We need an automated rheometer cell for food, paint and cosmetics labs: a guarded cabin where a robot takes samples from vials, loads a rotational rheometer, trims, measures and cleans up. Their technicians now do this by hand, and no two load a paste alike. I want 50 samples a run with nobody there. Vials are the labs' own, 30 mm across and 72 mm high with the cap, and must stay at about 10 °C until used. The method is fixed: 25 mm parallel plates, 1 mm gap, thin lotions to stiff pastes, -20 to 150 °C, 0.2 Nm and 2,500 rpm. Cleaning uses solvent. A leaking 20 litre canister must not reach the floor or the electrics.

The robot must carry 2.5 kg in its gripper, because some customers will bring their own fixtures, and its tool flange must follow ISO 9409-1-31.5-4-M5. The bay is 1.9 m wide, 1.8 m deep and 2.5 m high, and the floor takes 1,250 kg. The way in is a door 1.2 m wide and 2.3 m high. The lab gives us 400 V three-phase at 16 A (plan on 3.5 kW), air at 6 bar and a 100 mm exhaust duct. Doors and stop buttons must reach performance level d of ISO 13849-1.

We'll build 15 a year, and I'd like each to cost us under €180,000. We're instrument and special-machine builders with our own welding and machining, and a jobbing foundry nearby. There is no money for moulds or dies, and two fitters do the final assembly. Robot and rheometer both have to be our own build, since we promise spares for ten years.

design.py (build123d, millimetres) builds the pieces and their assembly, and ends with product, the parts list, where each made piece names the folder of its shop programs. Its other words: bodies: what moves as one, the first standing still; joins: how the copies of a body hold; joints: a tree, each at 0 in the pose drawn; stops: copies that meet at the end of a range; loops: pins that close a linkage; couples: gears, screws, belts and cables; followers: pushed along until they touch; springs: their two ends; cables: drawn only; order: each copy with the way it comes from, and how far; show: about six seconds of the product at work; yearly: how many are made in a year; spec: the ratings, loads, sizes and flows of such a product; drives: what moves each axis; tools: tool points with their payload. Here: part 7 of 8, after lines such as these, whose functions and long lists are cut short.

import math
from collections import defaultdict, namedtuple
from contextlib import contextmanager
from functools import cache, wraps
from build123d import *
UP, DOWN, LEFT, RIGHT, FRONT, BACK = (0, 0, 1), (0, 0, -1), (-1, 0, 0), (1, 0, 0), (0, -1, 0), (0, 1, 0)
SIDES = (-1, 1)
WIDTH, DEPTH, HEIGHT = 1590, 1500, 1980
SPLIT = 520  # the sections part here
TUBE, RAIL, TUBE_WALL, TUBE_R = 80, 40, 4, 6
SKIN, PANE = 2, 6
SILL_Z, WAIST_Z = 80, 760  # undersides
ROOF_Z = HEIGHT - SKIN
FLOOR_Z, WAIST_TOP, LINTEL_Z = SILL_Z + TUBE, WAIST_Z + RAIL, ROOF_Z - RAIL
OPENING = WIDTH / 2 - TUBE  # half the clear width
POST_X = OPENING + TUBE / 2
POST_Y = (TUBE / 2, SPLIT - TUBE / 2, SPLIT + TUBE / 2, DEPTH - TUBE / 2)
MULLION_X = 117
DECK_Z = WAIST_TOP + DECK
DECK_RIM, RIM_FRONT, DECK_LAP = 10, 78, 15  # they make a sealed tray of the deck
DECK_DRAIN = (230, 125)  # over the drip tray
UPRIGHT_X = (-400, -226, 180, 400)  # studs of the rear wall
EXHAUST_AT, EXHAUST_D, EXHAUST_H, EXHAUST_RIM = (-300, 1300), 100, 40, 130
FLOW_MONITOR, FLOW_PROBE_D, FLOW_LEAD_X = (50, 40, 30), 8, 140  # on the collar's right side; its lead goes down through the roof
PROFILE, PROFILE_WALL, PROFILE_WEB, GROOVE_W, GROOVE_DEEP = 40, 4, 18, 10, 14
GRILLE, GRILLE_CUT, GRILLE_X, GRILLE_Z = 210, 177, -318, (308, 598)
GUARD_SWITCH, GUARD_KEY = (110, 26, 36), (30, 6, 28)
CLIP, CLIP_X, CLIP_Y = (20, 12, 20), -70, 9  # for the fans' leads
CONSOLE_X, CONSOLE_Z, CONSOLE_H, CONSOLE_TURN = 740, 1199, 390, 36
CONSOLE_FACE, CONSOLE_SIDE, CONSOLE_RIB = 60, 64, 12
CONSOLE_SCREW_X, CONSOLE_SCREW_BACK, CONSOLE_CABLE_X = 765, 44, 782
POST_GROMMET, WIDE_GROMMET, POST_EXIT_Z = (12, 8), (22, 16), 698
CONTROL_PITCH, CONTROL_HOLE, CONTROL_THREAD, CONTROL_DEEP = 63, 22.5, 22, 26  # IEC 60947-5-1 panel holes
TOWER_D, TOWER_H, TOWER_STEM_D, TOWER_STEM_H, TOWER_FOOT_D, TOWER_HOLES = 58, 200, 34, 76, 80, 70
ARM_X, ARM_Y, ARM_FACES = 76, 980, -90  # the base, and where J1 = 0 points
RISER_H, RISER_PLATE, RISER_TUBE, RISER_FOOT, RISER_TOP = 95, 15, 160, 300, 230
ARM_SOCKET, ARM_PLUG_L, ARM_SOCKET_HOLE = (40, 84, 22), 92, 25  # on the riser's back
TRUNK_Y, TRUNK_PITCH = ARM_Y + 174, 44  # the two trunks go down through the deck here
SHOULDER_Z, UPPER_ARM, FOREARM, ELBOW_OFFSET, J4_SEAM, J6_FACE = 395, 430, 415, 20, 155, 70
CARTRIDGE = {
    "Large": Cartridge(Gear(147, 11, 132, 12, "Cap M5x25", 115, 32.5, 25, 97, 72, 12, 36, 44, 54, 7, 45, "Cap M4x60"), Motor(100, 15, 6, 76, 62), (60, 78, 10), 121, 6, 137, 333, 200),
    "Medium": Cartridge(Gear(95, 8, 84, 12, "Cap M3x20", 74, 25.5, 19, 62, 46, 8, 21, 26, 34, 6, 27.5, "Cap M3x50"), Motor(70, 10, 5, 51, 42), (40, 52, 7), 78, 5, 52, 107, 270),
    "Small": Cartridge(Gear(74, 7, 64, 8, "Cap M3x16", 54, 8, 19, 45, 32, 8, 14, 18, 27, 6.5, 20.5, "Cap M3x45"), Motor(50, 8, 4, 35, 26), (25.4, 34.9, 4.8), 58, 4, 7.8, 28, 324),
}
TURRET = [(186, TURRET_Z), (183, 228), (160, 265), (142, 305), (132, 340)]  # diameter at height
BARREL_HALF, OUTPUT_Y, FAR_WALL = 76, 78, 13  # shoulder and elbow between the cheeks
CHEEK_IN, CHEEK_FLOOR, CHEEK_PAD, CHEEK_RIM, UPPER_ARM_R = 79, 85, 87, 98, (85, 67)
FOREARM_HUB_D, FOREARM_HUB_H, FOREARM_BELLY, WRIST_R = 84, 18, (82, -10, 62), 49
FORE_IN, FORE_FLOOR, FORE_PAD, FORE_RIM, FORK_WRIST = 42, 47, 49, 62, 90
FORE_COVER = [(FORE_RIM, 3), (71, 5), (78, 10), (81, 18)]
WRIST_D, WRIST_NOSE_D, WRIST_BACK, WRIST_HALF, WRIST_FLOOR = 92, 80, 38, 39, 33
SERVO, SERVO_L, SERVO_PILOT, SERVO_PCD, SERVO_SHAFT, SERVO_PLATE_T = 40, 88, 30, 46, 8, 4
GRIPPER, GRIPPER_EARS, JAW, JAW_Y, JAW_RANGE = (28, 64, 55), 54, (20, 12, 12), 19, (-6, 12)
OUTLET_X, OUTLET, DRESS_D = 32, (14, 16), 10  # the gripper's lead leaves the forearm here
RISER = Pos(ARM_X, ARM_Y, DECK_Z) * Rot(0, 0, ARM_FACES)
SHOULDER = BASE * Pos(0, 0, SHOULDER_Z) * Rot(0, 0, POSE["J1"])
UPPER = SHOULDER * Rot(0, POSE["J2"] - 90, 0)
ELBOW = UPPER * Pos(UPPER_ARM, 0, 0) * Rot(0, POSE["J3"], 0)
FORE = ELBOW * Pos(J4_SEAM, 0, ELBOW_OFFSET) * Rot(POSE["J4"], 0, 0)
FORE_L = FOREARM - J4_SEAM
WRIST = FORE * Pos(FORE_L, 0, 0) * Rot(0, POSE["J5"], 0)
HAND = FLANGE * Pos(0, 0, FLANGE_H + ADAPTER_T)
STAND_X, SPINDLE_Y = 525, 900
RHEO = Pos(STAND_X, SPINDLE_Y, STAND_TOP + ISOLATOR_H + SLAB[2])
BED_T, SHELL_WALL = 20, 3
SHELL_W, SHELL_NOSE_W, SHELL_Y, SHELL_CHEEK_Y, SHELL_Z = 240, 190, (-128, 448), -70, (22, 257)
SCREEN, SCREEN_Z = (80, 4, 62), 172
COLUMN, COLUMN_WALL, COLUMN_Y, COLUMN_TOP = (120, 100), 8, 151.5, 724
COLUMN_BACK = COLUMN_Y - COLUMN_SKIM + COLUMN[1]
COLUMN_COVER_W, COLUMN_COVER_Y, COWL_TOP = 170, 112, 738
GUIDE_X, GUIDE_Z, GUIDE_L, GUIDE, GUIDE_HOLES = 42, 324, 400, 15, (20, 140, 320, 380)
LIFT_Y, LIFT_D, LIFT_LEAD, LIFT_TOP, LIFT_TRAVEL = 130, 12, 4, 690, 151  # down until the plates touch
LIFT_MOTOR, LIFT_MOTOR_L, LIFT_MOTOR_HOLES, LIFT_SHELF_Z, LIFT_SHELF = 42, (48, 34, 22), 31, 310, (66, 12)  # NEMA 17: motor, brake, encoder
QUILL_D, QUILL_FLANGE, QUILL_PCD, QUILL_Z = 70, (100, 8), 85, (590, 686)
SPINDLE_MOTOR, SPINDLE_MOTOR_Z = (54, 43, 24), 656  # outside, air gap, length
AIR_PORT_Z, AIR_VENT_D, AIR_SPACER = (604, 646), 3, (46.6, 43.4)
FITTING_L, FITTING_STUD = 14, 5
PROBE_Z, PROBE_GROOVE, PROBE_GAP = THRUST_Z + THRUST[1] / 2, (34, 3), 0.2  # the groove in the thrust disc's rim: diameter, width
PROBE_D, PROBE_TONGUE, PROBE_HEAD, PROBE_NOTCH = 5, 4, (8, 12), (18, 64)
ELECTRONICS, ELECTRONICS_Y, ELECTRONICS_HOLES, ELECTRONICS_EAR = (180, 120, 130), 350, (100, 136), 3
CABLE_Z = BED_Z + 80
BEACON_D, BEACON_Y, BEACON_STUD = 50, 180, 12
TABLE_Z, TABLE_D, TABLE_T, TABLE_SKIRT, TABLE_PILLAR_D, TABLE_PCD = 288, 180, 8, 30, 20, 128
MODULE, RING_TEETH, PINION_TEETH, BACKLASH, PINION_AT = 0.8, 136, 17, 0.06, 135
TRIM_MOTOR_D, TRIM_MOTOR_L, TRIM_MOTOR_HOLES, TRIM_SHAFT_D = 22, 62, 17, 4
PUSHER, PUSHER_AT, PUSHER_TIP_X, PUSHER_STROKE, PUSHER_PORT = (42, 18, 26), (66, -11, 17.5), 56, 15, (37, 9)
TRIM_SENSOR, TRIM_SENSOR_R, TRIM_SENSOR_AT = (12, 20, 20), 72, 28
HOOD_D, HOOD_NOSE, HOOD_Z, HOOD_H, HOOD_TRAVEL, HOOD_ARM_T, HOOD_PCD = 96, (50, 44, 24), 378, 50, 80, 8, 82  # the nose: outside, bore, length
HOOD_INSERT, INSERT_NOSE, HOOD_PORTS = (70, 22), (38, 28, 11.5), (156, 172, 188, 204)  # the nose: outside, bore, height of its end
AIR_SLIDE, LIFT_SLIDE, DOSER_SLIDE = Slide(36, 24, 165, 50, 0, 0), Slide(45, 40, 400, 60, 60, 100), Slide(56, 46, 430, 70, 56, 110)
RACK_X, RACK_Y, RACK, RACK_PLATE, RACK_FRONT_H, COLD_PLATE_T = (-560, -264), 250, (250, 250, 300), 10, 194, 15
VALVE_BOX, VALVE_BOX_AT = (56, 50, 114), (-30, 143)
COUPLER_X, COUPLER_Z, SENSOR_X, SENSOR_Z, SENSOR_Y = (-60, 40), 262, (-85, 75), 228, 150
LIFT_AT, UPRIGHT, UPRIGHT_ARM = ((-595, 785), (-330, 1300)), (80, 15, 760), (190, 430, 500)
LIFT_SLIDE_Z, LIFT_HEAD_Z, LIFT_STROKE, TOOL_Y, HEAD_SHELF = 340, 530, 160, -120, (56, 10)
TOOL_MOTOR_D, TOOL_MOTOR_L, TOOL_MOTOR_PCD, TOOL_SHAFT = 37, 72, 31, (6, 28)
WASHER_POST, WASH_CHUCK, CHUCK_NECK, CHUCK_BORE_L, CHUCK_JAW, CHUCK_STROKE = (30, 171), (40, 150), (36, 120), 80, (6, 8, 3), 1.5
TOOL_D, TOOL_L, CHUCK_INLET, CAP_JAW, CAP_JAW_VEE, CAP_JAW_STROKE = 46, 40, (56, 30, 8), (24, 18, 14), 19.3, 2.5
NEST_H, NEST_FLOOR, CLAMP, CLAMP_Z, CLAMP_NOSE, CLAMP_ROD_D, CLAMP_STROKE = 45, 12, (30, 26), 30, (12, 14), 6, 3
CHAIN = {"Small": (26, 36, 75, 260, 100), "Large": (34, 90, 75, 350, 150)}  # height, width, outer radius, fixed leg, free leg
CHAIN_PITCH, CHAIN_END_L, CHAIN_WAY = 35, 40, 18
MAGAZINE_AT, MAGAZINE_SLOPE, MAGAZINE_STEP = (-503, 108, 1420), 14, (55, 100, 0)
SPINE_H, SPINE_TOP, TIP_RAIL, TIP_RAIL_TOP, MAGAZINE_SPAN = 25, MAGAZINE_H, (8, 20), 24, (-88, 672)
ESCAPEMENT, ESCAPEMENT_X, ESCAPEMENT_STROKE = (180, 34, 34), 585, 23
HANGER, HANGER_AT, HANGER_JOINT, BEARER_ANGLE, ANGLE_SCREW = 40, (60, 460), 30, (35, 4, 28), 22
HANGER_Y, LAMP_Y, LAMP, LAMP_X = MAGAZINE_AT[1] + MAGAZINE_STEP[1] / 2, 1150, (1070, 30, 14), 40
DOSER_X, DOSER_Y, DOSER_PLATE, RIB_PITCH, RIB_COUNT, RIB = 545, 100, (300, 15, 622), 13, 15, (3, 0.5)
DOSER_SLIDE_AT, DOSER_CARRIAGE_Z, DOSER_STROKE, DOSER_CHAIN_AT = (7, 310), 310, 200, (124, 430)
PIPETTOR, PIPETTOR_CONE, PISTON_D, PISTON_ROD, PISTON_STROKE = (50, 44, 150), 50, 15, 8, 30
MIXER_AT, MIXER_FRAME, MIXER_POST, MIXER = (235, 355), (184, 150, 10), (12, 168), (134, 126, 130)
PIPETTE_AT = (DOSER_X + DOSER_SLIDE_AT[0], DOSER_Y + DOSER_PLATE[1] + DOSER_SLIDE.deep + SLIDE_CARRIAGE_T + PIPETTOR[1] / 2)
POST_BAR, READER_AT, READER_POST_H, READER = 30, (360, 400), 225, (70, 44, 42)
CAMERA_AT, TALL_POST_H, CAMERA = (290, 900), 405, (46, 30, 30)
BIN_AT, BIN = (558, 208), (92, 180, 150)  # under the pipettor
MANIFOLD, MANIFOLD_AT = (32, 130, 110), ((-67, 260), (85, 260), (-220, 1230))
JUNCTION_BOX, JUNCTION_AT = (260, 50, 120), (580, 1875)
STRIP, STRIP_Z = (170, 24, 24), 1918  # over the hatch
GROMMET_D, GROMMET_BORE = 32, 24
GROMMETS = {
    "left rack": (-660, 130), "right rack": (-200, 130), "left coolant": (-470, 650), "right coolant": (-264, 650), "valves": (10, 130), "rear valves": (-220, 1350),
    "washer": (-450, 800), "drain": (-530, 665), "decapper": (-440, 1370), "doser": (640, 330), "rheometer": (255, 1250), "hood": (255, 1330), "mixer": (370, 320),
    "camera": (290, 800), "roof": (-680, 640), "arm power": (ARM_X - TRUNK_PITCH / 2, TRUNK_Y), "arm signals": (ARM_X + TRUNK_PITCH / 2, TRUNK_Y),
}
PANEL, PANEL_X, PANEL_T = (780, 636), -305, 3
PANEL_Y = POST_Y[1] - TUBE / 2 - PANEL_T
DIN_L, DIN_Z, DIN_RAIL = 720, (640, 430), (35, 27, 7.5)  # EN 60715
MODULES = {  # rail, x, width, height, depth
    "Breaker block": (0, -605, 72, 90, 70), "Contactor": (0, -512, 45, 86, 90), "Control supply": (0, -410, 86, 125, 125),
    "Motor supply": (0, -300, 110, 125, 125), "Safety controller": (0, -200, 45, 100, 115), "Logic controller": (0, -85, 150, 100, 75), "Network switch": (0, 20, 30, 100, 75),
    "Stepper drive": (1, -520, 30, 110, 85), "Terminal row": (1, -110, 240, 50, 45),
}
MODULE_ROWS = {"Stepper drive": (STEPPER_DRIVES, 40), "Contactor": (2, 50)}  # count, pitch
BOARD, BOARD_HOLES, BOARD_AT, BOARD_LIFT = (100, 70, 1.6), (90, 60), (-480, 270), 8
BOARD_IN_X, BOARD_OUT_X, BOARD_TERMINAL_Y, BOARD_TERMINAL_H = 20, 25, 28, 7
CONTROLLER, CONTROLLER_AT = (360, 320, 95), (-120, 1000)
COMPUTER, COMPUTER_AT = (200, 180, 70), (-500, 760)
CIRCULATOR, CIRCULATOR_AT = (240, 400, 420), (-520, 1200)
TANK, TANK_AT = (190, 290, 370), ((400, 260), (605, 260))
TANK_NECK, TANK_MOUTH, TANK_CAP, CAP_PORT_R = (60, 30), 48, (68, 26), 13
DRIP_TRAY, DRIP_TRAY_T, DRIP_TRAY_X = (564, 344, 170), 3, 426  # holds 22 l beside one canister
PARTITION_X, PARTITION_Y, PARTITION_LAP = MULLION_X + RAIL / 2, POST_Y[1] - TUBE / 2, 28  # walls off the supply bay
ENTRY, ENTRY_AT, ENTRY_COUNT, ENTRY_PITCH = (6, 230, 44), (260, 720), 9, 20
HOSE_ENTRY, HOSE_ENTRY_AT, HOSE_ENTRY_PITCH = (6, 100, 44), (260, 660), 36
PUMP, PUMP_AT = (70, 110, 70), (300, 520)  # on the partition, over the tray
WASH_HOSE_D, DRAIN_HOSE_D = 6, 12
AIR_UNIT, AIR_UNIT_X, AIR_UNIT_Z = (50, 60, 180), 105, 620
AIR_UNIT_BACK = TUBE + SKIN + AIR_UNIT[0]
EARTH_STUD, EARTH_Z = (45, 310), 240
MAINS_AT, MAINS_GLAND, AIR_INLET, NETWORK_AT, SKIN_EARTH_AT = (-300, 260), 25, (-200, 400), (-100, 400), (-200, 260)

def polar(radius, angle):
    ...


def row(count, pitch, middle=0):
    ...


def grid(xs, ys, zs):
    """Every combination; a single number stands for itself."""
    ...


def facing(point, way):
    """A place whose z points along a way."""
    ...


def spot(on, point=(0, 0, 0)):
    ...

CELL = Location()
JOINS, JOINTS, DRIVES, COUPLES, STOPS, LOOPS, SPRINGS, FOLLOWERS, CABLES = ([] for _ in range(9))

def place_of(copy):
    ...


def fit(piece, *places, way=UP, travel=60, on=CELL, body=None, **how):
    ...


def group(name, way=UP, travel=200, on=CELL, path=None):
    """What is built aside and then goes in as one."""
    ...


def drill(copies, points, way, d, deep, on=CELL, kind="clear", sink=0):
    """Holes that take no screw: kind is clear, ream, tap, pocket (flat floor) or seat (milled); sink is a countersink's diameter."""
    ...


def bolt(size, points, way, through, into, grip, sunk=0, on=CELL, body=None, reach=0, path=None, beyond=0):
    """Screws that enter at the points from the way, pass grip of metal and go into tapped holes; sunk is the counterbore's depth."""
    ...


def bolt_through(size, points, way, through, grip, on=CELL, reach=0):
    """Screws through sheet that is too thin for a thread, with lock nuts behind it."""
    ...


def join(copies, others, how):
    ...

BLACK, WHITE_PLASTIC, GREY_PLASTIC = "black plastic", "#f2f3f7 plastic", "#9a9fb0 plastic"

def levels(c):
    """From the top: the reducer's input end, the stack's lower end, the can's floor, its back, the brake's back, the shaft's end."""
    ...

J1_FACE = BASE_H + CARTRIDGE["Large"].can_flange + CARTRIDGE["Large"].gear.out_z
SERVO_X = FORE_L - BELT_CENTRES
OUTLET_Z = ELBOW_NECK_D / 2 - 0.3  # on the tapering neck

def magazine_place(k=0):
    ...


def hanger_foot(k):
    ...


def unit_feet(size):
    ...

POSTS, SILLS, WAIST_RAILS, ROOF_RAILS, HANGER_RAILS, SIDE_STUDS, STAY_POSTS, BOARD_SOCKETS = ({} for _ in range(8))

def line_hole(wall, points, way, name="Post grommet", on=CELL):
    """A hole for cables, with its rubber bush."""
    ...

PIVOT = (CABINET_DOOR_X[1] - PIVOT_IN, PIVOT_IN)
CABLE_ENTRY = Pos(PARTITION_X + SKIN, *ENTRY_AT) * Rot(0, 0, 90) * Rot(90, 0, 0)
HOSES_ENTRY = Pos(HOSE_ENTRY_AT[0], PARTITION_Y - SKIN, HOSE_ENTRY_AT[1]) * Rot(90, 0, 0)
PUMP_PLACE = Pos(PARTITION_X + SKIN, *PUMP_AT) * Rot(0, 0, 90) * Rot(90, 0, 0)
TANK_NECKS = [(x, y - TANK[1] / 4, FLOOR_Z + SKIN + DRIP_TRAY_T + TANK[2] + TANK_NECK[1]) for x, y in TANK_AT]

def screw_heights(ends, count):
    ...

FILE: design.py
def build_services():
    bottom = FLOOR_Z + SKIN
    with group("switch panel", path=[(0, -15, 0), (0, 0, PANEL[1] + 20)]):
        panel = fit("Mounting panel", (PANEL_X, PANEL_Y, bottom))
        rails = fit("Hat rail", *grid(PANEL_X, PANEL_Y, DIN_Z), way=FRONT)
        for rail, z in zip(rails, DIN_Z):
            bolt_through("Button M4x10", grid(row(2, DIN_L - 16, PANEL_X), PANEL_Y - 1, z), FRONT, [rail] + panel, 1 + PANEL_T)
        for name, (level, x, *_) in MODULES.items():
            xs = row(*MODULE_ROWS.get(name, (1, 0)), x)
            join(fit(name, *grid(xs, PANEL_Y, DIN_Z[level]), way=FRONT), [rails[level]], "snap")
        bolt("Button M6x12", [(EARTH_STUD[0], PANEL_Y, EARTH_STUD[1])], FRONT, panel, [], PANEL_T)
        fit("Earth nut", facing((EARTH_STUD[0], PANEL_Y + PANEL_T, EARTH_STUD[1]), BACK), way=BACK)
        at = Pos(BOARD_AT[0], PANEL_Y, BOARD_AT[1]) * Rot(90, 0, 0)
        corners = grid(row(2, BOARD_HOLES[0]), row(2, BOARD_HOLES[1]), 0)
        fit("Board spacer", *corners, on=at)
        fit("Valve board", (0, 0, BOARD_LIFT), on=at)
        bolt("Cap M3x16", [(x, y, BOARD_LIFT + BOARD[2]) for x, y, _ in corners], UP, [], panel, BOARD_LIFT + BOARD[2], on=at)
    bolt("Button M4x10", grid(row(3, PANEL[0] / 2 - 30, PANEL_X), PANEL_Y, WAIST_Z + RAIL / 2), FRONT, panel, WAIST_RAILS[1], PANEL_T)
    for name, place, size in (("Arm controller", CONTROLLER_AT, CONTROLLER), ("Computer", COMPUTER_AT, COMPUTER), ("Circulator", CIRCULATOR_AT, CIRCULATOR)):
        bolt("Button M5x12", unit_feet(size), DOWN, ["Rear pan-1"], fit(name, (*place, bottom)), SKIN, on=Pos(*place, FLOOR_Z))
    build_supply_bay()
    wall = ["Partition-1"]
    bolt("Button M6x12", [(MULLION_X, TUBE + SKIN, EARTH_Z)], BACK, wall, [], SKIN)  # the frame's earth screw
    unit = fit("Air unit", Pos(AIR_UNIT_X, TUBE + SKIN, AIR_UNIT_Z) * Rot(0, 0, 90), way=BACK)
    bolt("Cap M4x60", grid(MULLION_X, AIR_UNIT_BACK, row(2, 40, AIR_UNIT_Z)), BACK, unit + wall, ["Mullion-1"], AIR_UNIT[0] + SKIN)


def build_supply_bay():
    """Solvent stands behind a wall of its own, in closed canisters in a tray; the bay is aired through the deck to the exhaust."""
    bottom, inside = FLOOR_Z + SKIN, PARTITION_Y - SKIN
    with group("partition", path=[(-PARTITION_LAP - 1, 0, 0), (0, 0, WAIST_TOP - FLOOR_Z + 20)]):
        wall = fit("Partition")
        bolt("Button M5x12", grid(row(2, PUMP[0] - 14), 0, -SKIN), DOWN, wall, fit("Wash pump", on=PUMP_PLACE), SKIN, on=PUMP_PLACE)
    for name, size, at in (("Cable entry", ENTRY, CABLE_ENTRY), ("Hose entry", HOSE_ENTRY, HOSES_ENTRY)):
        bolt("Button M4x10", grid(row(2, size[1] - 16), 0, -SKIN), DOWN, wall, fit(name, on=at), SKIN, on=at)
    zs = screw_heights((bottom, WAIST_Z), 2)
    bolt("Button M4x10", [(MULLION_X, TUBE + SKIN, sum(zs) / 2)], BACK, wall, ["Mullion-1"], SKIN)
    bolt("Button M4x10", grid(OPENING + PARTITION_LAP / 2, inside, zs), FRONT, wall, POSTS[1, 1], SKIN)
    bolt("Button M4x10", grid(row(2, 400, DRIP_TRAY_X), inside, WAIST_Z + RAIL / 2), FRONT, wall, WAIST_RAILS[1], SKIN)
    tray = fit("Drip tray", (DRIP_TRAY_X, TANK_AT[0][1], bottom), path=[(0, 0, 5), (0, -DRIP_TRAY[1] - 2 * TUBE, 0)])
    join(tray, ["Front pan-1"], "rests")
    join(fit("Tank", *[(x, y, bottom + DRIP_TRAY_T) for x, y in TANK_AT], travel=DRIP_TRAY[2] + 10), tray, "rests")
    for name, neck in zip(("Solvent cap", "Waste cap"), TANK_NECKS):
        fit(name, neck, travel=30)


def build_rear_fittings(skin):
    x, z = JUNCTION_AT
    bolt("Button M5x12", grid(row(2, JUNCTION_BOX[0] - 60, x), DEPTH + SKIN, z), BACK, skin, fit("Junction box", (x, DEPTH, z), way=FRONT), SKIN)
    x = sum(UPRIGHT_X[2:]) / 2
    bolt("Button M4x10", grid(row(2, STRIP[0] - 20, x), DEPTH + SKIN, STRIP_Z), BACK, skin, fit("Distributor strip", (x, DEPTH, STRIP_Z), way=FRONT), SKIN)
    line_hole(skin, [(AIR_INLET[0], DEPTH + SKIN, AIR_INLET[1])], BACK, "Wide grommet")
    line_hole(skin, [(NETWORK_AT[0], DEPTH + SKIN, NETWORK_AT[1])], BACK)
    bolt_through("Button M4x10", [(SKIN_EARTH_AT[0], DEPTH + SKIN, SKIN_EARTH_AT[1])], BACK, skin, SKIN)  # earth stud, on bare metal
    x, z = MAINS_AT
    drill(skin, [(x, DEPTH + SKIN, z)], BACK, MAINS_GLAND + 0.5, SKIN)
    fit("Mains gland", facing((x, DEPTH + SKIN, z), BACK), way=BACK)
    fit("Gland nut", facing((x, DEPTH, z), FRONT), way=FRONT)


# ======================================================================== CABLES AND HOSES
LEAD, HOSE, AIR, EARTH = "black rubber", "#dfe3f2 plastic", "#39426b plastic", "yellow plastic"
LANE_Z, LANE_X, LANE_Y, LANE_PITCH, BEND = WAIST_Z - 22, 96, PANEL_Y - 150, 6, 40
SLOTS, LANES = defaultdict(int), defaultdict(int)


def on(body, place, *points):
    return [(body, spot(place, point)) for point in points]


def cable(d, finish, *corners, bend=BEND):
    """Runs from corner to corner, and rounds each; a corner is a point of the frame, or a body and a point."""
    marks = [c if isinstance(c[0], str) else ("frame", c) for c in corners]
    marks = [(body, Vector(p)) for (body, p), last in zip(marks, [None] + marks) if not last or math.dist(p, last[1]) > 1]
    legs = [b - a for (_, a), (_, b) in zip(marks, marks[1:])]
    room = [leg.length * (0.95 if k in (0, len(legs) - 1) else 0.5) for k, leg in enumerate(legs)]
    way = [(*marks[0], legs[0])]
    for k, (body, corner) in enumerate(marks[1:-1]):
        back = min(bend, room[k], room[k + 1])
        way += [(body, corner - legs[k].normalized() * back, legs[k]), (body, corner + legs[k + 1].normalized() * back, legs[k + 1])]
    way.append((*marks[-1], legs[-1]))
    way = [w for w, last in zip(way, [None] + way) if not last or (w[1] - last[1]).length > 0.5]
    CABLES.append({"d": d, "finish": finish, "through": [[body, [round(v, 2) for v in p], [round(v, 4) for v in leg.normalized()]] for body, p, leg in way]})


def terminal(name, shift=0, side=1):
    """A terminal on top of a module of the switch panel, or beneath it."""
    level, x, _, high, deep = MODULES[name]
    return x + shift, PANEL_Y - deep / 2, DIN_Z[level] + side * high / 2


def drive_shift(k):
    return row(*MODULE_ROWS["Stepper drive"])[k]


def slot(grommet):
    """The next free place in a deck grommet."""
    SLOTS[grommet] += 1
    return [a + b for a, b in zip(GROMMETS[grommet], polar(GROMMET_BORE / 2 - 4.2, 60 * SLOTS[grommet]))]


def down(grommet, high=70):
    x, y = slot(grommet)
    return [(x, y, DECK_Z + high), (x, y, LANE_Z - 2 * SLOTS[grommet])]


def lane(name):
    LANES[name] += 1
    return LANES[name] % 6 * LANE_PITCH


def home(corners, end, front=None):
    """Goes on from the last corner, round the switch panel if it lies behind, to a terminal."""
    (x, y, z), (tx, ty, tz) = corners[-1], end
    front, side = front or LANE_Y - lane("front"), LANE_X + lane("side")
    run = [(side, y, z), (side, front, z)] if y > PANEL_Y and x < side - 60 else [(side, max(y - 60, SPLIT), z), (side, front, z)] if y > PANEL_Y else [(x, front, z)]
    over = tz + 36
    return [*corners, *run, (tx, front, z), *([(tx, front, over), (tx, ty, over)] if z - over > 60 else [(tx, ty, max(z, over))]), end]


def membrane(plate, at, x, d):
    """A line's way through a membrane and the partition behind it, from the supply bay outward."""
    drill([plate], [(x, 0, ENTRY[0])], UP, d, ENTRY[0], at)
    drill(["Partition-1"], [(x, 0, 0)], UP, d + 8, SKIN, at)
    return [spot(at, (x, 0, z)) for z in (70, -45)]


def from_supply_bay(k, d, corners, end):
    way = membrane("Cable entry-1", CABLE_ENTRY, row(ENTRY_COUNT, ENTRY_PITCH)[k], d)
    return home(corners + way, end, way[-1][1])


def rearward(corners, end):
    """Goes on from the last corner, and down onto a unit in the rear compartment."""
    return [*corners, (*end[:2], corners[-1][2]), end]


def chain_way(size, copy, body, beside=0):
    """Through a cable chain, from under its moving end to beyond its fixed end."""
    (high, _, r, fixed, free), at = CHAIN[size], place_of(copy)
    rest = [spot(at, (x, beside, z)) for x, z in ((2 * r - high / 2, fixed + r - high / 2), (high / 2, fixed + r - high / 2), (high / 2, -60))]
    return on(body, at, (2 * r - high / 2, beside, fixed - free - 2 * CHAIN_END_L)) + rest


def wire_arm():
    """One hybrid cable (motor, brake, encoder) to each axis and a lead to the gripper, side by side through guard tubes and trunnions."""
    ends = {size: levels(c) for size, c in CARTRIDGE.items()}
    back = {size: c.gear.out_z - ends[size].end + 7 for size, c in CARTRIDGE.items()}  # from output face to the guard tube's mouth
    wall, level, j1 = -RISER_TUBE / 2, RISER_H / 2, RISER_H + J1_FACE
    cheek, fore_cheek, far, way_x = -CHEEK_RIM - 7, -FORE_RIM - 4, -BARREL_HALF + FAR_WALL + 9, 55
    plug = lambda name, body, *outs: on(body, BOARD_SOCKETS[name], *[(0, 0, out) for out in outs])
    drill(["Forearm-1"], [(way_x, -FORE_FLOOR, 0)], FRONT, 20, FORE_FLOOR - FORE_IN + 1, FORE, "seat")
    cable(7, LEAD, *on("frame", RISER, (wall, 3.8, level + 7), (wall + 40, 3.8, level + 7), (0, 45, level + 45)), *plug("J1", "frame", 40, 0))
    # name, diameter; place in the socket's hole, in J1's tube (the first also up the arm) and in J4's tube
    harness = (("J2", 7, (-3.8, 7), (0, -8), None), ("J3", 5, (-8, -2), (-10, 0), None), ("J4", 4.5, (8, -2), (9.6, 0), None), ("J5", 4.5, (-3.6, -7), (-4.8, 0), (-2.6, 1.6)),
               ("J6", 4.5, (3.6, -7), (4.8, 0), (2.6, 1.6)), ("gripper", 4, (0, -1), (0, 0), (0, -2.7)))
    for name, d, hole, (t, u), wrist_way in harness:
        way = on("frame", RISER, (wall, hole[0], level + hole[1]), (wall + 30, hole[0], level + hole[1]), (u, t, level + 15), (u, t, j1 - back["Large"] - 10))
        way += on("shoulder", SHOULDER, (t, u, TURRET[2][1] - SHOULDER_Z), (t, u - 26, -92))
        if name == "J2":
            cable(d, LEAD, *way, *on("shoulder", SHOULDER, (t, far - 2, -66)), *plug(name, "shoulder", 12, 0), bend=24)
            continue
        way += on("shoulder", SHOULDER, (t, far, -60), (t, far, 0)) + on("upper arm", UPPER, (0, cheek, t), (UPPER_ARM, cheek, t))
        if name == "J3":
            cable(d, LEAD, *way, *on("elbow", ELBOW, (0, far, t)), *plug(name, "elbow", 18, 0), bend=16)
            continue
        way += on("elbow", ELBOW, (0, far + 15, t), (44, far + 15, ELBOW_OFFSET + t))
        if name == "J4":
            cable(d, LEAD, *way, *plug(name, "elbow", 18, 0), bend=16)
            continue
        t, u = wrist_way
        way += on("elbow", ELBOW, (50, u, ELBOW_OFFSET + t), (J4_SEAM - back["Small"] - 2, u, ELBOW_OFFSET + t))
        if name == "gripper":
            cable(d, LEAD, *way, *on("forearm", FORE, (OUTLET_X, u, t), (OUTLET_X, 0, OUTLET_Z - 8)), bend=13)
        elif name == "J5":
            cable(d, LEAD, *way, *on("forearm", FORE, (way_x - 10, u, t), (way_x + 10, 15, t), (SERVO_X - SERVO / 2, 15, t)), bend=16)
        else:
            way += on("forearm", FORE, (way_x, u, t), (way_x, fore_cheek, t), (FORE_L - 2, fore_cheek, t))
            cable(d, LEAD, *way, *on("wrist", WRIST, (-4, -38, t)), *plug(name, "wrist", 7, 0), bend=16)
    top, beside = OUTLET_Z + OUTLET[1], FORE_COVER[-1][0] + DRESS_D + 3
    dress = on("forearm", FORE, (OUTLET_X, 0, top), (OUTLET_X, 0, top + 30), (FOREARM_BELLY[0] + 20, beside, top), (FORE_L - 70, beside, 10), (FORE_L + 25, beside, 0))
    cable(DRESS_D, LEAD, *dress, *on("wrist", WRIST, (J6_FACE, WRIST_NOSE_D - 10, 0)), *on("hand", HAND, (0, GRIPPER[1] / 2 + 34, 22), (0, GRIPPER[1] / 2, 22)), bend=34)
    for d, x, reach in zip((16, 10), row(2, TRUNK_PITCH, ARM_X), (90, 50)):  # motors and brakes; encoders and gripper
        end = (CONTROLLER_AT[0] + reach, TRUNK_Y - 60)
        cable(d, LEAD, (x, TRUNK_Y, DECK_Z + level - ARM_SOCKET[0] / 2), (x, TRUNK_Y, 540 - reach), (*end, 480 - reach), (*end, FLOOR_Z + SKIN + CONTROLLER[2]), bend=70)

def wire_rheometer():
    wide, front, back, level = ELECTRONICS[0] / 2, ELECTRONICS_Y - ELECTRONICS[1] / 2, ELECTRONICS_Y + ELECTRONICS[1] / 2, CABLE_Z
    side, inside = (COLUMN[0] + COLUMN_COVER_W) / 4 - 1, lambda *points: on("frame", RHEO, *points)
    drill(["Base cover-1"], [(side, LIFT_Y + 6, SHELL_Z[1])], UP, 20, SHELL_WALL, RHEO)
    drill(["Base cover-1"], [(0, SHELL_Y[0], SCREEN_Z)], FRONT, 12, SHELL_WALL, RHEO)
    drill(["Rheometer column-1"], [(0, COLUMN_BACK, level)], BACK, 12, COLUMN_WALL, RHEO)
    drill(["Spindle housing-1"], [(0, QUILL_D / 2, QUILL_Z[1] - 4)], BACK, 4, (QUILL_D - SPINDLE_MOTOR[0]) / 2 + 1, RHEO)
    hang = lambda t: inside((side + t[0], LIFT_Y + 6 + t[1], GUIDE_Z + 40), (side + t[0], LIFT_Y + 6 + t[1], level + 20))
    unit = lambda x: inside((x, front, level + 20))
    cable(3, LEAD, *on("head", RHEO, (0, 22, QUILL_Z[1] - 4), (0, 70, QUILL_Z[1] - 4), (side - 12, 105, QUILL_Z[1] - 4), (side + 5, LIFT_Y + 6, QUILL_Z[1] - 4)), *hang((5, 0)), *unit(side + 5), bend=20)
    cable(3, LEAD, *on("head", RHEO, (0, 25, QUILL_Z[1] + 12), (0, 70, QUILL_Z[1] + 12), (side - 12, 105, QUILL_Z[1] + 12), (side, LIFT_Y + 12, QUILL_Z[1] + 12)), *hang((0, 6)), *unit(side), bend=20)
    y, z = PROBE_NOTCH[1] - 4, SPINDLE_MOTOR_Z + 8
    way = on("head", RHEO, (0, QUILL_D / 2 + PROBE_HEAD[1], PROBE_Z), (0, y, PROBE_Z), (0, y, z), (side - 12, 105, z), (side - 5, LIFT_Y + 12, z))
    cable(3, LEAD, *way, *hang((-5, 6)), *unit(side - 5), bend=20)
    for z, t in zip(AIR_PORT_Z, ((0, -6), (-4, 1))):  # bearing air, never shut off
        way = on("head", RHEO, (QUILL_D / 2 + 3, 0, z), (side - 6, 0, z), (side - 6, 105, z), (side + t[0], LIFT_Y + 6 + t[1], z))
        around = inside((wide + 12, front - 30, level + t[1]), (wide + 12, back + 20, level + t[1]), (8, back + 20, level + t[1]), (8, SHELL_Y[1] + 50, level + t[1]))
        x, y = slot("rheometer")
        cable(4, AIR, *way, *hang(t), *around, (x, RHEO.position.Y + SHELL_Y[1] + 58, RHEO.position.Z + level + t[1]), (x, y, DECK_Z + 90), (x, y, AIR_UNIT_Z + t[1]), (AIR_UNIT_X + t[1], SPLIT, AIR_UNIT_Z + t[1]), (AIR_UNIT_X + t[1], AIR_UNIT_BACK, AIR_UNIT_Z + t[1]), bend=16)
    cable(4, LEAD, *inside((LIFT_MOTOR / 2, LIFT_Y + 6, LIFT_SHELF_Z - 30), (side + 1, LIFT_Y + 6, LIFT_SHELF_Z - 30), (side + 1, LIFT_Y + 6, level + 40), (side, front, level + 40)), bend=16)
    cable(3, LEAD, *inside((0, BEACON_Y, COWL_TOP - BEACON_STUD), (0, BEACON_Y, level), (0, front, level)))
    cable(4, LEAD, *inside((0, SHELL_Y[0] + 1, SCREEN_Z), (0, -90, SCREEN_Z), (side + 14, -60, level), (side + 14, front, level)))
    x, y = polar(MODULE * (RING_TEETH + PINION_TEETH) / 2, PINION_AT)
    cable(4, LEAD, *inside((x, y, TABLE_Z - TABLE_T - TRIM_MOTOR_L), (x, y, level), (-side + 4, 70, level), (-side + 4, front, level)))
    x, y = polar(TRIM_SENSOR_R, TRIM_SENSOR_AT)
    cable(3, LEAD, *inside((x, y, TABLE_Z), (x, y, level + 10), (side + 8, 90, level + 10), (side + 8, front, level + 10)))
    cable(5, LEAD, *inside((16, 0, TABLE_Z - 60), (16, 0, level - 20), (side + 4, 30, level - 20), (side + 4, front, level - 20)))
    behind = spot(RHEO, (0, SHELL_Y[1] + 50, level))
    cable(7, LEAD, *home([spot(RHEO, (0, back, level)), behind, (GROMMETS["rheometer"][0], *behind[1:]), *down("rheometer", 90)], terminal("Terminal row", -80)))
    behind = spot(RHEO, (0, SHELL_Y[1] + 62, level - 25))
    cable(5, LEAD, *home([spot(RHEO, (0, back, level - 25)), behind, (GROMMETS["rheometer"][0], *behind[1:]), *down("rheometer", 90)], terminal("Network switch", -12)))
    for k, t in enumerate((-8, 8)):  # coolant of the Peltier plate
        way = inside((-14, t, TABLE_Z - 60), (-14, t, level - 30 + t), (-side + 3, 40, level - 30 + t), (-side + 3, 230, level - 30 + t), (-wide - 12, 260, level + t / 2), (-wide - 12, back + 20, level + t / 2), (-8, back + 20, level + t / 2), (-8, SHELL_Y[1] + 40, level + t / 2))
        x, y = slot("rheometer")
        cable(6, HOSE, *way, (x, RHEO.position.Y + SHELL_Y[1] + 40, RHEO.position.Z + level + t / 2), *rearward([(x, y, DECK_Z + 90), (x, y, LANE_Z - 20)], circulator_port(4 + k)), bend=20)


def circulator_port(k):
    return CIRCULATOR_AT[0] + 60, CIRCULATOR_AT[1] + row(8, 24)[k], FLOOR_Z + SKIN + CIRCULATOR[2]


def valve_port(k, n, out=0):
    x, y = MANIFOLD_AT[k]
    return x - MANIFOLD[0] / 2 - 12 - out, y - MANIFOLD[1] / 2 + 14, DECK_Z + row(4, 25, MANIFOLD[2] / 2)[n]


def wire_hood():
    """Two coolant hoses, the Peltier lead and the purge air leave it in one arc."""
    z, back, low = HOOD_Z + HOOD_H - HOOD_INSERT[1] / 2, ELECTRONICS_Y + ELECTRONICS[1] / 2, CABLE_Z - 35
    for n, (d, angle, t) in enumerate(zip((6, 6, 5, 4), HOOD_PORTS, row(4, 8))):
        drill(["Hood-1"], [(*polar(HOOD_D / 2, angle), z)], (*polar(1, angle), 0), d + 0.5, (HOOD_D - HOOD_INSERT[0]) / 2 + 0.5, RHEO)
        way = on("hood", RHEO, (*polar(HOOD_INSERT[0] / 2, angle), z), (*polar(HOOD_D - 10, angle), z), (-150, 15 - t, z))
        way += on("frame", RHEO, (-185 - t, 60, z + 140), (-215 - t, 170, z + 160), (-240 - t, 290, z + 30))
        if n < 2:
            x, y = slot("hood")
            cable(d, LEAD, *way, *rearward([(x, y, DECK_Z + 330), (x, y, LANE_Z - 30)], circulator_port(6 + n)))
        elif n == 2:
            cable(d, LEAD, *way, *on("frame", RHEO, (-240, SHELL_Y[1] + 70, low), (0, SHELL_Y[1] + 70, low), (0, back, low)))
        else:
            (x, y), out = GROMMETS["hood"], valve_port(2, 3, 22)
            deck = [(x - 40, y, DECK_Z + 12), (out[0] + 120, y, DECK_Z + 12), (out[0] + 120, out[1] - 60, DECK_Z + 12), (out[0], out[1] - 60, DECK_Z + 12)]
            cable(d, AIR, *way, (x - 40, y, DECK_Z + 330), *deck, out, valve_port(2, 3))


def wire_racks():
    for k, (name, outward) in enumerate((("left", -1), ("right", 1))):
        at, (box_x, box_z), (wide, deep, high) = Pos(RACK_X[k], RACK_Y, DECK_Z), VALVE_BOX_AT, VALVE_BOX
        for side, hose_x, probe_x in zip(SIDES, COUPLER_X, SENSOR_X):
            cable(6, LEAD, *on("frame", at, (hose_x, -30, COUPLER_Z), (hose_x, -80, COUPLER_Z), (box_x + side * 85, -80, box_z + 50), (box_x + side * 85, -25, box_z + 20), (box_x + side * wide / 2, -25, box_z + 20)))
            cable(6, HOSE, *on("frame", at, (hose_x, RACK_PLATE, COUPLER_Z), (hose_x, 70, COUPLER_Z), (hose_x, 70, RACK[2] - COLD_PLATE_T)))
            cable(4, WHITE_PLASTIC, *on("frame", at, (probe_x, -30, SENSOR_Z), (probe_x, -62, SENSOR_Z), (box_x + side * 14, -95, box_z + 70), (box_x + side * 14, -80, box_z + 40), (box_x + side * 14, -deep, box_z + 40)))
            cable(4, WHITE_PLASTIC, *on("frame", at, (probe_x, RACK_PLATE, SENSOR_Z), (probe_x, SENSOR_Y, SENSOR_Z), (probe_x, SENSOR_Y, RACK[2] - COLD_PLATE_T - 30)))
        for n, finish in enumerate((HOSE, HOSE, LEAD)):
            (x, y), start = GROMMETS[f"{name} rack"], spot(at, (box_x + outward * wide / 2, 6 - deep, box_z - 12 - 14 * n))
            far = x + outward * (48 - 9 * n)
            loop = [start, (far, RACK_Y - 85, start[2] + 10), (far, y - 45, DECK_Z + 30), (x - outward * 70, y - 50, DECK_Z + 20 + 8 * n)]
            if finish == LEAD:
                cable(6, finish, *home(loop + [(x - outward * 60, y, DECK_Z + 75), *down(f"{name} rack", 75)], terminal("Logic controller", -60 + 12 * k)), bend=60)
            else:  # the coolant stays over the deck until it is past the switch panel
                under = [(RACK_X[k] + 10 * n, y, DECK_Z + 12) for y in (RACK_Y - 90, SPLIT)]
                cable(6, finish, *rearward(loop + under + down(f"{name} coolant", 90), circulator_port(2 * k + n)), bend=60)


def wire_lifts():
    def to_chain(k, beside, *points):
        """From the tool head through its chain, and down to the deck."""
        body = ("washer lift", "decapper lift")[k]
        chain = chain_way("Small", f"Small cable chain-{k + 1}", body, beside)
        x, y, _ = chain[-1]
        return [*points, *chain[:-1], (x, y, DECK_Z + 110 - 8 * beside), (x, y + 100, DECK_Z + 110 - 8 * beside)]

    for k, name in enumerate(("washer", "decapper")):
        at, hand, plug = Pos(*LIFT_AT[k], DECK_Z), (1, -1)[k], LIFT_SLIDE_Z + LIFT_SLIDE.length + LIFT_SLIDE.motor_l + 14
        way = [spot(at, p) for p in ((0, -LIFT_SLIDE.motor / 2, plug), (0, -LIFT_SLIDE.motor / 2, plug + 50), (0, 60, plug + 50), (0, 60, 90))]
        cable(6, LEAD, *home(way + down(name, 90), terminal("Stepper drive", drive_shift(2 * k))))
        top = LIFT_HEAD_Z + TOOL_MOTOR_L
        lead = on(f"{name} lift", at, (0, TOOL_Y, top), (0, TOOL_Y, top + 40), (-hand * 60, TOOL_Y + 20, top + 40), (-hand * 55, TOOL_Y + 35, LIFT_HEAD_Z - 10))
        cable(5, LEAD, *home(to_chain(k, 0, *lead) + down(name, 110), terminal("Stepper drive", drive_shift(2 * k + 1))), bend=62)

    # Solvent: canister, pump, splash bell; from the cup it falls to the waste canister
    (supply, waste), (x, y) = [(x - CAP_PORT_R, y, z) for x, y, z in TANK_NECKS], slot("washer")
    feed, drain = (membrane("Hose entry-1", HOSES_ENTRY, place, d) for place, d in zip(row(2, HOSE_ENTRY_PITCH), (WASH_HOSE_D, DRAIN_HOSE_D)))
    pump, high = lambda y, out: spot(PUMP_PLACE, (0, y, PUMP[2] / 2 + 2 + out)), HOSE_ENTRY_AT[1]
    cable(WASH_HOSE_D, HOSE, (*supply[:2], supply[2] - TANK[2] - 20), (*supply[:2], high - 20), (*pump(0, 70)[:2], high - 20), pump(35, 70), pump(35, PUMP[2] / 2 - 7))
    nozzle = lambda copy: on("washer lift", place_of(copy), (0, 0, 3), (0, 0, FITTING_L), (0, 0, 60))
    way = to_chain(0, -7, *nozzle("Solvent fitting-1")) + [(x, y, DECK_Z + 160), (x, y, high), (feed[1][0], y, high)]
    cable(WASH_HOSE_D, HOSE, *way, feed[0], (*pump(0, 0)[:2], high), pump(PUMP[1] / 2, 0), bend=62)
    (x, y), outlet = GROMMETS["drain"], place_of("Drain fitting-2")
    fall = [(x, y, DECK_Z + 50), (x, y, LANE_Z - 10), (drain[1][0], y, high + 8), (drain[1][0], SPLIT, high), drain[0], (*waste[:2], high - 10)]
    cable(DRAIN_HOSE_D, HOSE, spot(outlet, (0, 0, 3)), spot(outlet, (0, 0, 55)), *fall, (*waste[:2], waste[2] - 40))
    cable(DRAIN_HOSE_D, HOSE, (*DECK_DRAIN, WAIST_TOP - 3), (*DECK_DRAIN, FLOOR_Z + DRIP_TRAY[2] - 30))  # spills and condensate
    cable(5, LEAD, *from_supply_bay(6, 5, [pump(-PUMP[1] / 2, 0), pump(-PUMP[1] / 2 - 35, 0), pump(-PUMP[1] / 2 - 35, 110), (*pump(0, 110)[:2], ENTRY_AT[1])], terminal("Logic controller", -36)))
    for n, (x, y) in enumerate(TANK_AT):  # level switches
        lid = FLOOR_Z + SKIN + DRIP_TRAY_T + TANK[2]
        cable(4, LEAD, *from_supply_bay(7 + n, 4, [(x, y + 60 + 20 * n, lid), (x, y + 60 + 20 * n, ENTRY_AT[1])], terminal("Logic controller", 48 + 12 * n)))
    probe = [spot(place_of("Level probe-1"), (0, 0, FITTING_L + z)) for z in (0, 25)]
    cable(3, LEAD, *home([*probe, (*probe[1][:2], DECK_Z + 180), (probe[1][0], LIFT_AT[0][1] - 40, DECK_Z + 90), (LIFT_AT[0][0] + 80, LIFT_AT[0][1] - 40, DECK_Z + 90), *down("washer", 90)], terminal("Logic controller", 72)), bend=20)

    # Air, from the rear manifold
    chuck, out = [spot(place_of("Wash chuck-1"), (0, WASH_CHUCK[0] / 2 + y, 15)) for y in (38, 0)], valve_port(2, 0, 40)
    cable(4, AIR, valve_port(2, 0), out, (out[0], chuck[0][1], DECK_Z + 12), (*chuck[0][:2], DECK_Z + 12), *chuck, bend=30)
    way, out = to_chain(0, 7, *nozzle("Solvent fitting-2")), valve_port(2, 1, 52)
    cable(WASH_HOSE_D, AIR, *way, (out[0], way[-1][1], DECK_Z + 20), out, valve_port(2, 1), bend=62)
    inlet, out = on("decapper lift", place_of("Cap chuck inlet-1"), *[(CHUCK_INLET[0] / 2 + x, 0, CHUCK_INLET[2] / 2) for x in (0, 30)]), valve_port(2, 2, 30)
    way = to_chain(1, -7, *inlet)[:-1]
    cable(4, AIR, *way, (*out[:2], way[-1][2]), out, valve_port(2, 2), bend=62)


def wire_doser():
    x, y = PIPETTE_AT[0], DOSER_Y + DOSER_PLATE[1]
    plug = DECK_Z + DOSER_SLIDE_AT[1] + DOSER_SLIDE.length + DOSER_SLIDE.motor_l + 14
    way = [(x, y + DOSER_SLIDE.motor / 2, plug), (x, y + DOSER_SLIDE.motor / 2, plug + 45), (x + 62, y + 190, plug + 45), (x + 62, y + 190, DECK_Z + 200)]
    cable(6, LEAD, *from_supply_bay(2, 6, way + down("doser", 110), terminal("Stepper drive", drive_shift(4))))
    chain = chain_way("Large", "Large cable chain-1", "doser lift")
    px, py, top = spot(place_of("Pipettor-1"), (0, 0, PIPETTOR[2]))
    _, chain_y, low = chain[0][1]
    lead = on("doser lift", CELL, (px, py, top), (px, py, top + 45), (px + 50, chain_y, top + 45), (px + 50, chain_y, low))
    cable(5, HOSE, *lead, *from_supply_bay(3, 5, [*chain[:-1], (*chain[-1][:2], DECK_Z + 90), *down("doser", 90)], terminal("Stepper drive", drive_shift(5))), bend=58)


def wire_small_stations():
    x, y = MIXER_AT
    way = down("mixer")
    cable(6, LEAD, *from_supply_bay(5, 6, [(x + MIXER[0] / 2, *way[0][1:]), *way], terminal("Logic controller", -24)))
    for n, (copy, size, grommet) in enumerate((("Code reader-1", READER, "mixer"), ("Trim camera-1", CAMERA, "camera"))):
        at, way = place_of(copy), down(grommet, 110)
        plug, behind = spot(at, (-size[0] / 2, 0, size[2] / 2)), spot(at, (-size[0] / 2 - 28, 0, size[2] / 2))
        way, end = [plug, behind, (*behind[:2], DECK_Z + 150), *way], terminal("Network switch", -8 + 8 * n)
        cable(5, LEAD, *(home(way, end) if n else from_supply_bay(4, 5, way, end)))
    x, y = MANIFOLD_AT[2]
    way, lane_x = down("rear valves", 60), AIR_UNIT_X + 22
    cable(6, AIR, (x, y + MANIFOLD[1] / 2, DECK_Z + 60), *way[:1], (*way[1][:2], AIR_UNIT_Z), (lane_x, way[1][1], AIR_UNIT_Z), (lane_x, AIR_UNIT_BACK, AIR_UNIT_Z))
    cable(6, LEAD, *home([(x, y + 30, DECK_Z + MANIFOLD[2]), (x, y + 30, DECK_Z + 175), *down("rear valves", 175)], terminal("Logic controller", -12)))
    for k, (x, y) in enumerate(MANIFOLD_AT[:2]):
        front = y - MANIFOLD[1] / 2
        gx, gy = slot("valves")
        cable(6, AIR, (x, front, DECK_Z + 18), (x, front - 55, DECK_Z + 18), (x, gy - 20, DECK_Z + 100), (gx, gy, DECK_Z + 100), (gx, gy, AIR_UNIT_Z + 15 * k), (AIR_UNIT_X - AIR_UNIT[1] / 2, TUBE + 25, AIR_UNIT_Z + 15 * k))
        gx, gy = slot("valves")
        plug = (BOARD_AT[0] + SIDES[k] * BOARD_OUT_X, PANEL_Y - BOARD_LIFT - BOARD[2] - BOARD_TERMINAL_H, BOARD_AT[1] - BOARD_TERMINAL_Y)
        cable(6, LEAD, (x, y - 30, DECK_Z + MANIFOLD[2]), (x, y - 30, DECK_Z + 175), (gx, gy, DECK_Z + 175), (gx, gy, plug[2]), (plug[0], LANE_Y - 20 * k, plug[2]), plug, bend=60)
    for k in range(2):  # up the side wall, along the roof and down the hanger to the escapements
        x, y, top = GROMMETS["roof"][0] - 20, RACK_Y + RACK[1] + 30 + 8 * k, LINTEL_Z - 20
        out, (hx, hy, hz) = valve_port(0, 3 - k, 17), hanger_foot(0)
        slope = [spot(magazine_place(), (s, MAGAZINE_STEP[1] / 2 - 20 + 40 * k, SPINE_TOP + HANGER + 25)) for s in (HANGER_AT[0] + 70, HANGER_AT[1] - 70)]
        end = [spot(magazine_place(k), (s, 0, SPINE_TOP + z)) for s, z in ((HANGER_AT[1] - 20, HANGER + 16), (HANGER_AT[1] + 40, HANGER + 16), (ESCAPEMENT_X - 40, 17), (ESCAPEMENT_X, 17))]
        cable(4, LEAD, valve_port(0, 3 - k), out, (out[0], y, DECK_Z + 12), (x, y, DECK_Z + 12), (x, y, top), (hx + 40, hy + 120, top), (hx + 40, hy - 4 + 8 * k, top), (hx + 40, hy - 4 + 8 * k, hz), *slope, *end, bend=30)
    out, clamp = valve_port(0, 1, 27), [spot(place_of("Vial clamp-1"), (0, 0, CLAMP[1] + z)) for z in (40, 0)]
    lane_y = clamp[0][1] - 50
    cable(4, AIR, valve_port(0, 1), out, (out[0], SPLIT, DECK_Z + 20), (out[0], lane_y, DECK_Z + 20), (clamp[0][0], lane_y, DECK_Z + 20), (*clamp[0][:2], DECK_Z + 90), *clamp, bend=30)
    slides = [[spot(place_of(f"Air slide-{k}"), (0, -AIR_SLIDE.deep / 2, z)) for z in ends] for k, ends in ((1, (AIR_SLIDE.length + 30, AIR_SLIDE.length)), (2, (-30, 0)))]
    blade = [spot(place_of("Blade cylinder-1"), (PUSHER_PORT[0], PUSHER[1] / 2 + y, PUSHER_PORT[1])) for y in (60, 10)]
    rise, shuttle_x, wall_x = RHEO.position.Z + SHELL_Z[1] + 14, BIN_AT[0] - BIN[0] / 2 - 20, OPENING - 2 * DECK_RIM
    runs = ([(316, SPLIT, DECK_Z + 12), (316, SPINDLE_Y + 50, DECK_Z + 12), (316, SPINDLE_Y + 50, rise), (385, slides[0][0][1], rise + 30), (385, *slides[0][0][1:]), *slides[0]],
            [(shuttle_x, SPLIT, DECK_Z + 12), (shuttle_x, slides[1][0][1] + 30, DECK_Z + 12), (shuttle_x, slides[1][0][1] + 30, slides[1][0][2]), *slides[1]],
            [(wall_x, SPLIT, DECK_Z + 12), (wall_x, 740, DECK_Z + 12), (wall_x, 740, rise), (wall_x, *blade[0][1:]), *blade])
    low, beside, behind = CABLE_Z - 45, ELECTRONICS[0] / 2 + 12, ELECTRONICS_Y + ELECTRONICS[1] / 2 + 20
    collet = [spot(RHEO, p) for p in ((0, SHELL_Y[1] + 80, low), (0, behind, low), (beside, behind, low), (beside, 16, low), (0, 16, low), (0, 16, TABLE_Z - 60))]
    runs += ([(310, SPLIT, DECK_Z + 12), (310, collet[0][1], DECK_Z + 12), (*collet[0][:2], DECK_Z + 12), *collet],)
    for n, run in enumerate(runs):
        out = valve_port(1, n, 20 + 7 * n)
        cable(4, AIR, valve_port(1, n), out, (out[0], SPLIT - 20 - 8 * n, DECK_Z + 12), (run[0][0], SPLIT - 20 - 8 * n, DECK_Z + 12), *run[1:], bend=30)


def wire_cabin():
    exits = {side: (side * POST_X, TUBE, POST_EXIT_Z) for side in SIDES}  # the front posts are cable ducts
    inside_post = lambda side, t: [(side * POST_X + 0.8 * t, TUBE / 2, exits[side][2]), (side * POST_X + 0.8 * t, TUBE + 30, exits[side][2]), (side * (OPENING - 40), TUBE + 35 + t, LANE_Z - 20)]
    for side in SIDES:
        hand = Pos(0, 0, CONSOLE_Z) * Rot(0, 180 if side < 0 else 0, 0)
        at = hand * Pos(CONSOLE_X, 0, 0) * Rot(0, 0, CONSOLE_TURN) * Pos(0, -CONSOLE_SIDE, 0)
        for n, way in enumerate((side, -side)):  # the stop button and two controls; three controls
            z = way * CONTROL_PITCH / 2
            for k in (1, 3):  # on from one contact block to the next
                cable(3, LEAD, *(spot(at, (CONSOLE_FACE / 2, CONTROL_DEEP - 8, s)) for s in (k * z + way * (CONTROL_THREAD / 2 - 1), (k + 2) * z - way * (CONTROL_THREAD / 2 - 1))))
            run = [spot(at, (CONSOLE_FACE / 2, CONTROL_DEEP + y, s)) for y, s in ((2.5, 5 * z), (2.5, z))] + [spot(hand, (CONSOLE_CABLE_X - 9, TUBE / 2 - 12 + 24 * n, z))]
            run, end = run + inside_post(side, 6 * n - 6), terminal(("Safety controller", "Logic controller")[n], 6 * side)
            cable(5, LEAD, *(home(run, end) if side < 0 else from_supply_bay(n, 5, run, end)), bend=16)
    cable(5, LEAD, *home([(-POST_X, POST_Y[0], HEIGHT + TOWER_STEM_H + 34), (-POST_X, POST_Y[0], ROOF_Z - 100), *inside_post(-1, 6)], terminal("Logic controller", 24)), bend=16)
    top = LINTEL_Z - 25
    for start, end in (([(0, PROFILE + GUARD_KEY[1] + GUARD_SWITCH[1], top + 15), (0, 105, top + 15), (-OPENING + 60, 105, top + 15)], terminal("Safety controller", 16)),
                       ([(JUNCTION_AT[0] - 20, DEPTH - JUNCTION_BOX[1], top), (JUNCTION_AT[0] - 20, DEPTH - 120, top), (-OPENING + 60, DEPTH - 120, top)], terminal("Logic controller", 36))):
        cable(6, LEAD, *home(start + down("roof", top - DECK_Z), end))
    cable(5, LEAD, (LAMP_X + LAMP[0] / 2, LAMP_Y, LINTEL_Z - 7), (LAMP_X + LAMP[0] / 2 + 40, LAMP_Y, LINTEL_Z - 7), (LAMP_X + LAMP[0] / 2 + 40, LAMP_Y + 150, JUNCTION_AT[1]), (LAMP_X + LAMP[0] / 2 + 40, DEPTH - JUNCTION_BOX[1], JUNCTION_AT[1]))
    x, box_x = sum(UPRIGHT_X[2:]) / 2 + 70, JUNCTION_AT[0] - 60
    cable(5, LEAD, (x, DEPTH - STRIP[1] - 8, STRIP_Z), (x, DEPTH - 95, STRIP_Z), (box_x, DEPTH - 95, STRIP_Z), (box_x, DEPTH - JUNCTION_BOX[1], STRIP_Z))
    (x, y), z, under = EXHAUST_AT, HEIGHT + FLOW_MONITOR[2] - 5, ROOF_Z - RAIL / 2
    box_x, box_z = JUNCTION_AT[0] - 40, JUNCTION_AT[1] + 15
    monitor = [(x + EXHAUST_D / 2 + FLOW_MONITOR[0], y, z), (x + FLOW_LEAD_X, y, z), (x + FLOW_LEAD_X, y, under)]
    cable(4, LEAD, *monitor, (box_x, y, under), (box_x, y, box_z), (box_x, DEPTH - JUNCTION_BOX[1], box_z), bend=20)
    hinge = PIVOT[0]
    for n, z in enumerate(GRILLE_Z):
        way = on("cabinet door", CELL, (GRILLE_X + GRILLE_CUT / 2, 40, z), (CLIP_X - 110, 40, z), (CLIP_X - 60, CLIP_Y, z), (CLIP_X + 60, CLIP_Y, z), (hinge - 40, 45, z - 60))
        cable(4, LEAD, *way, *home([(hinge - 40, 130, z - 60), (hinge - 40, 170, DIN_Z[1] + 140)], terminal("Terminal row", 80 + 12 * n)))
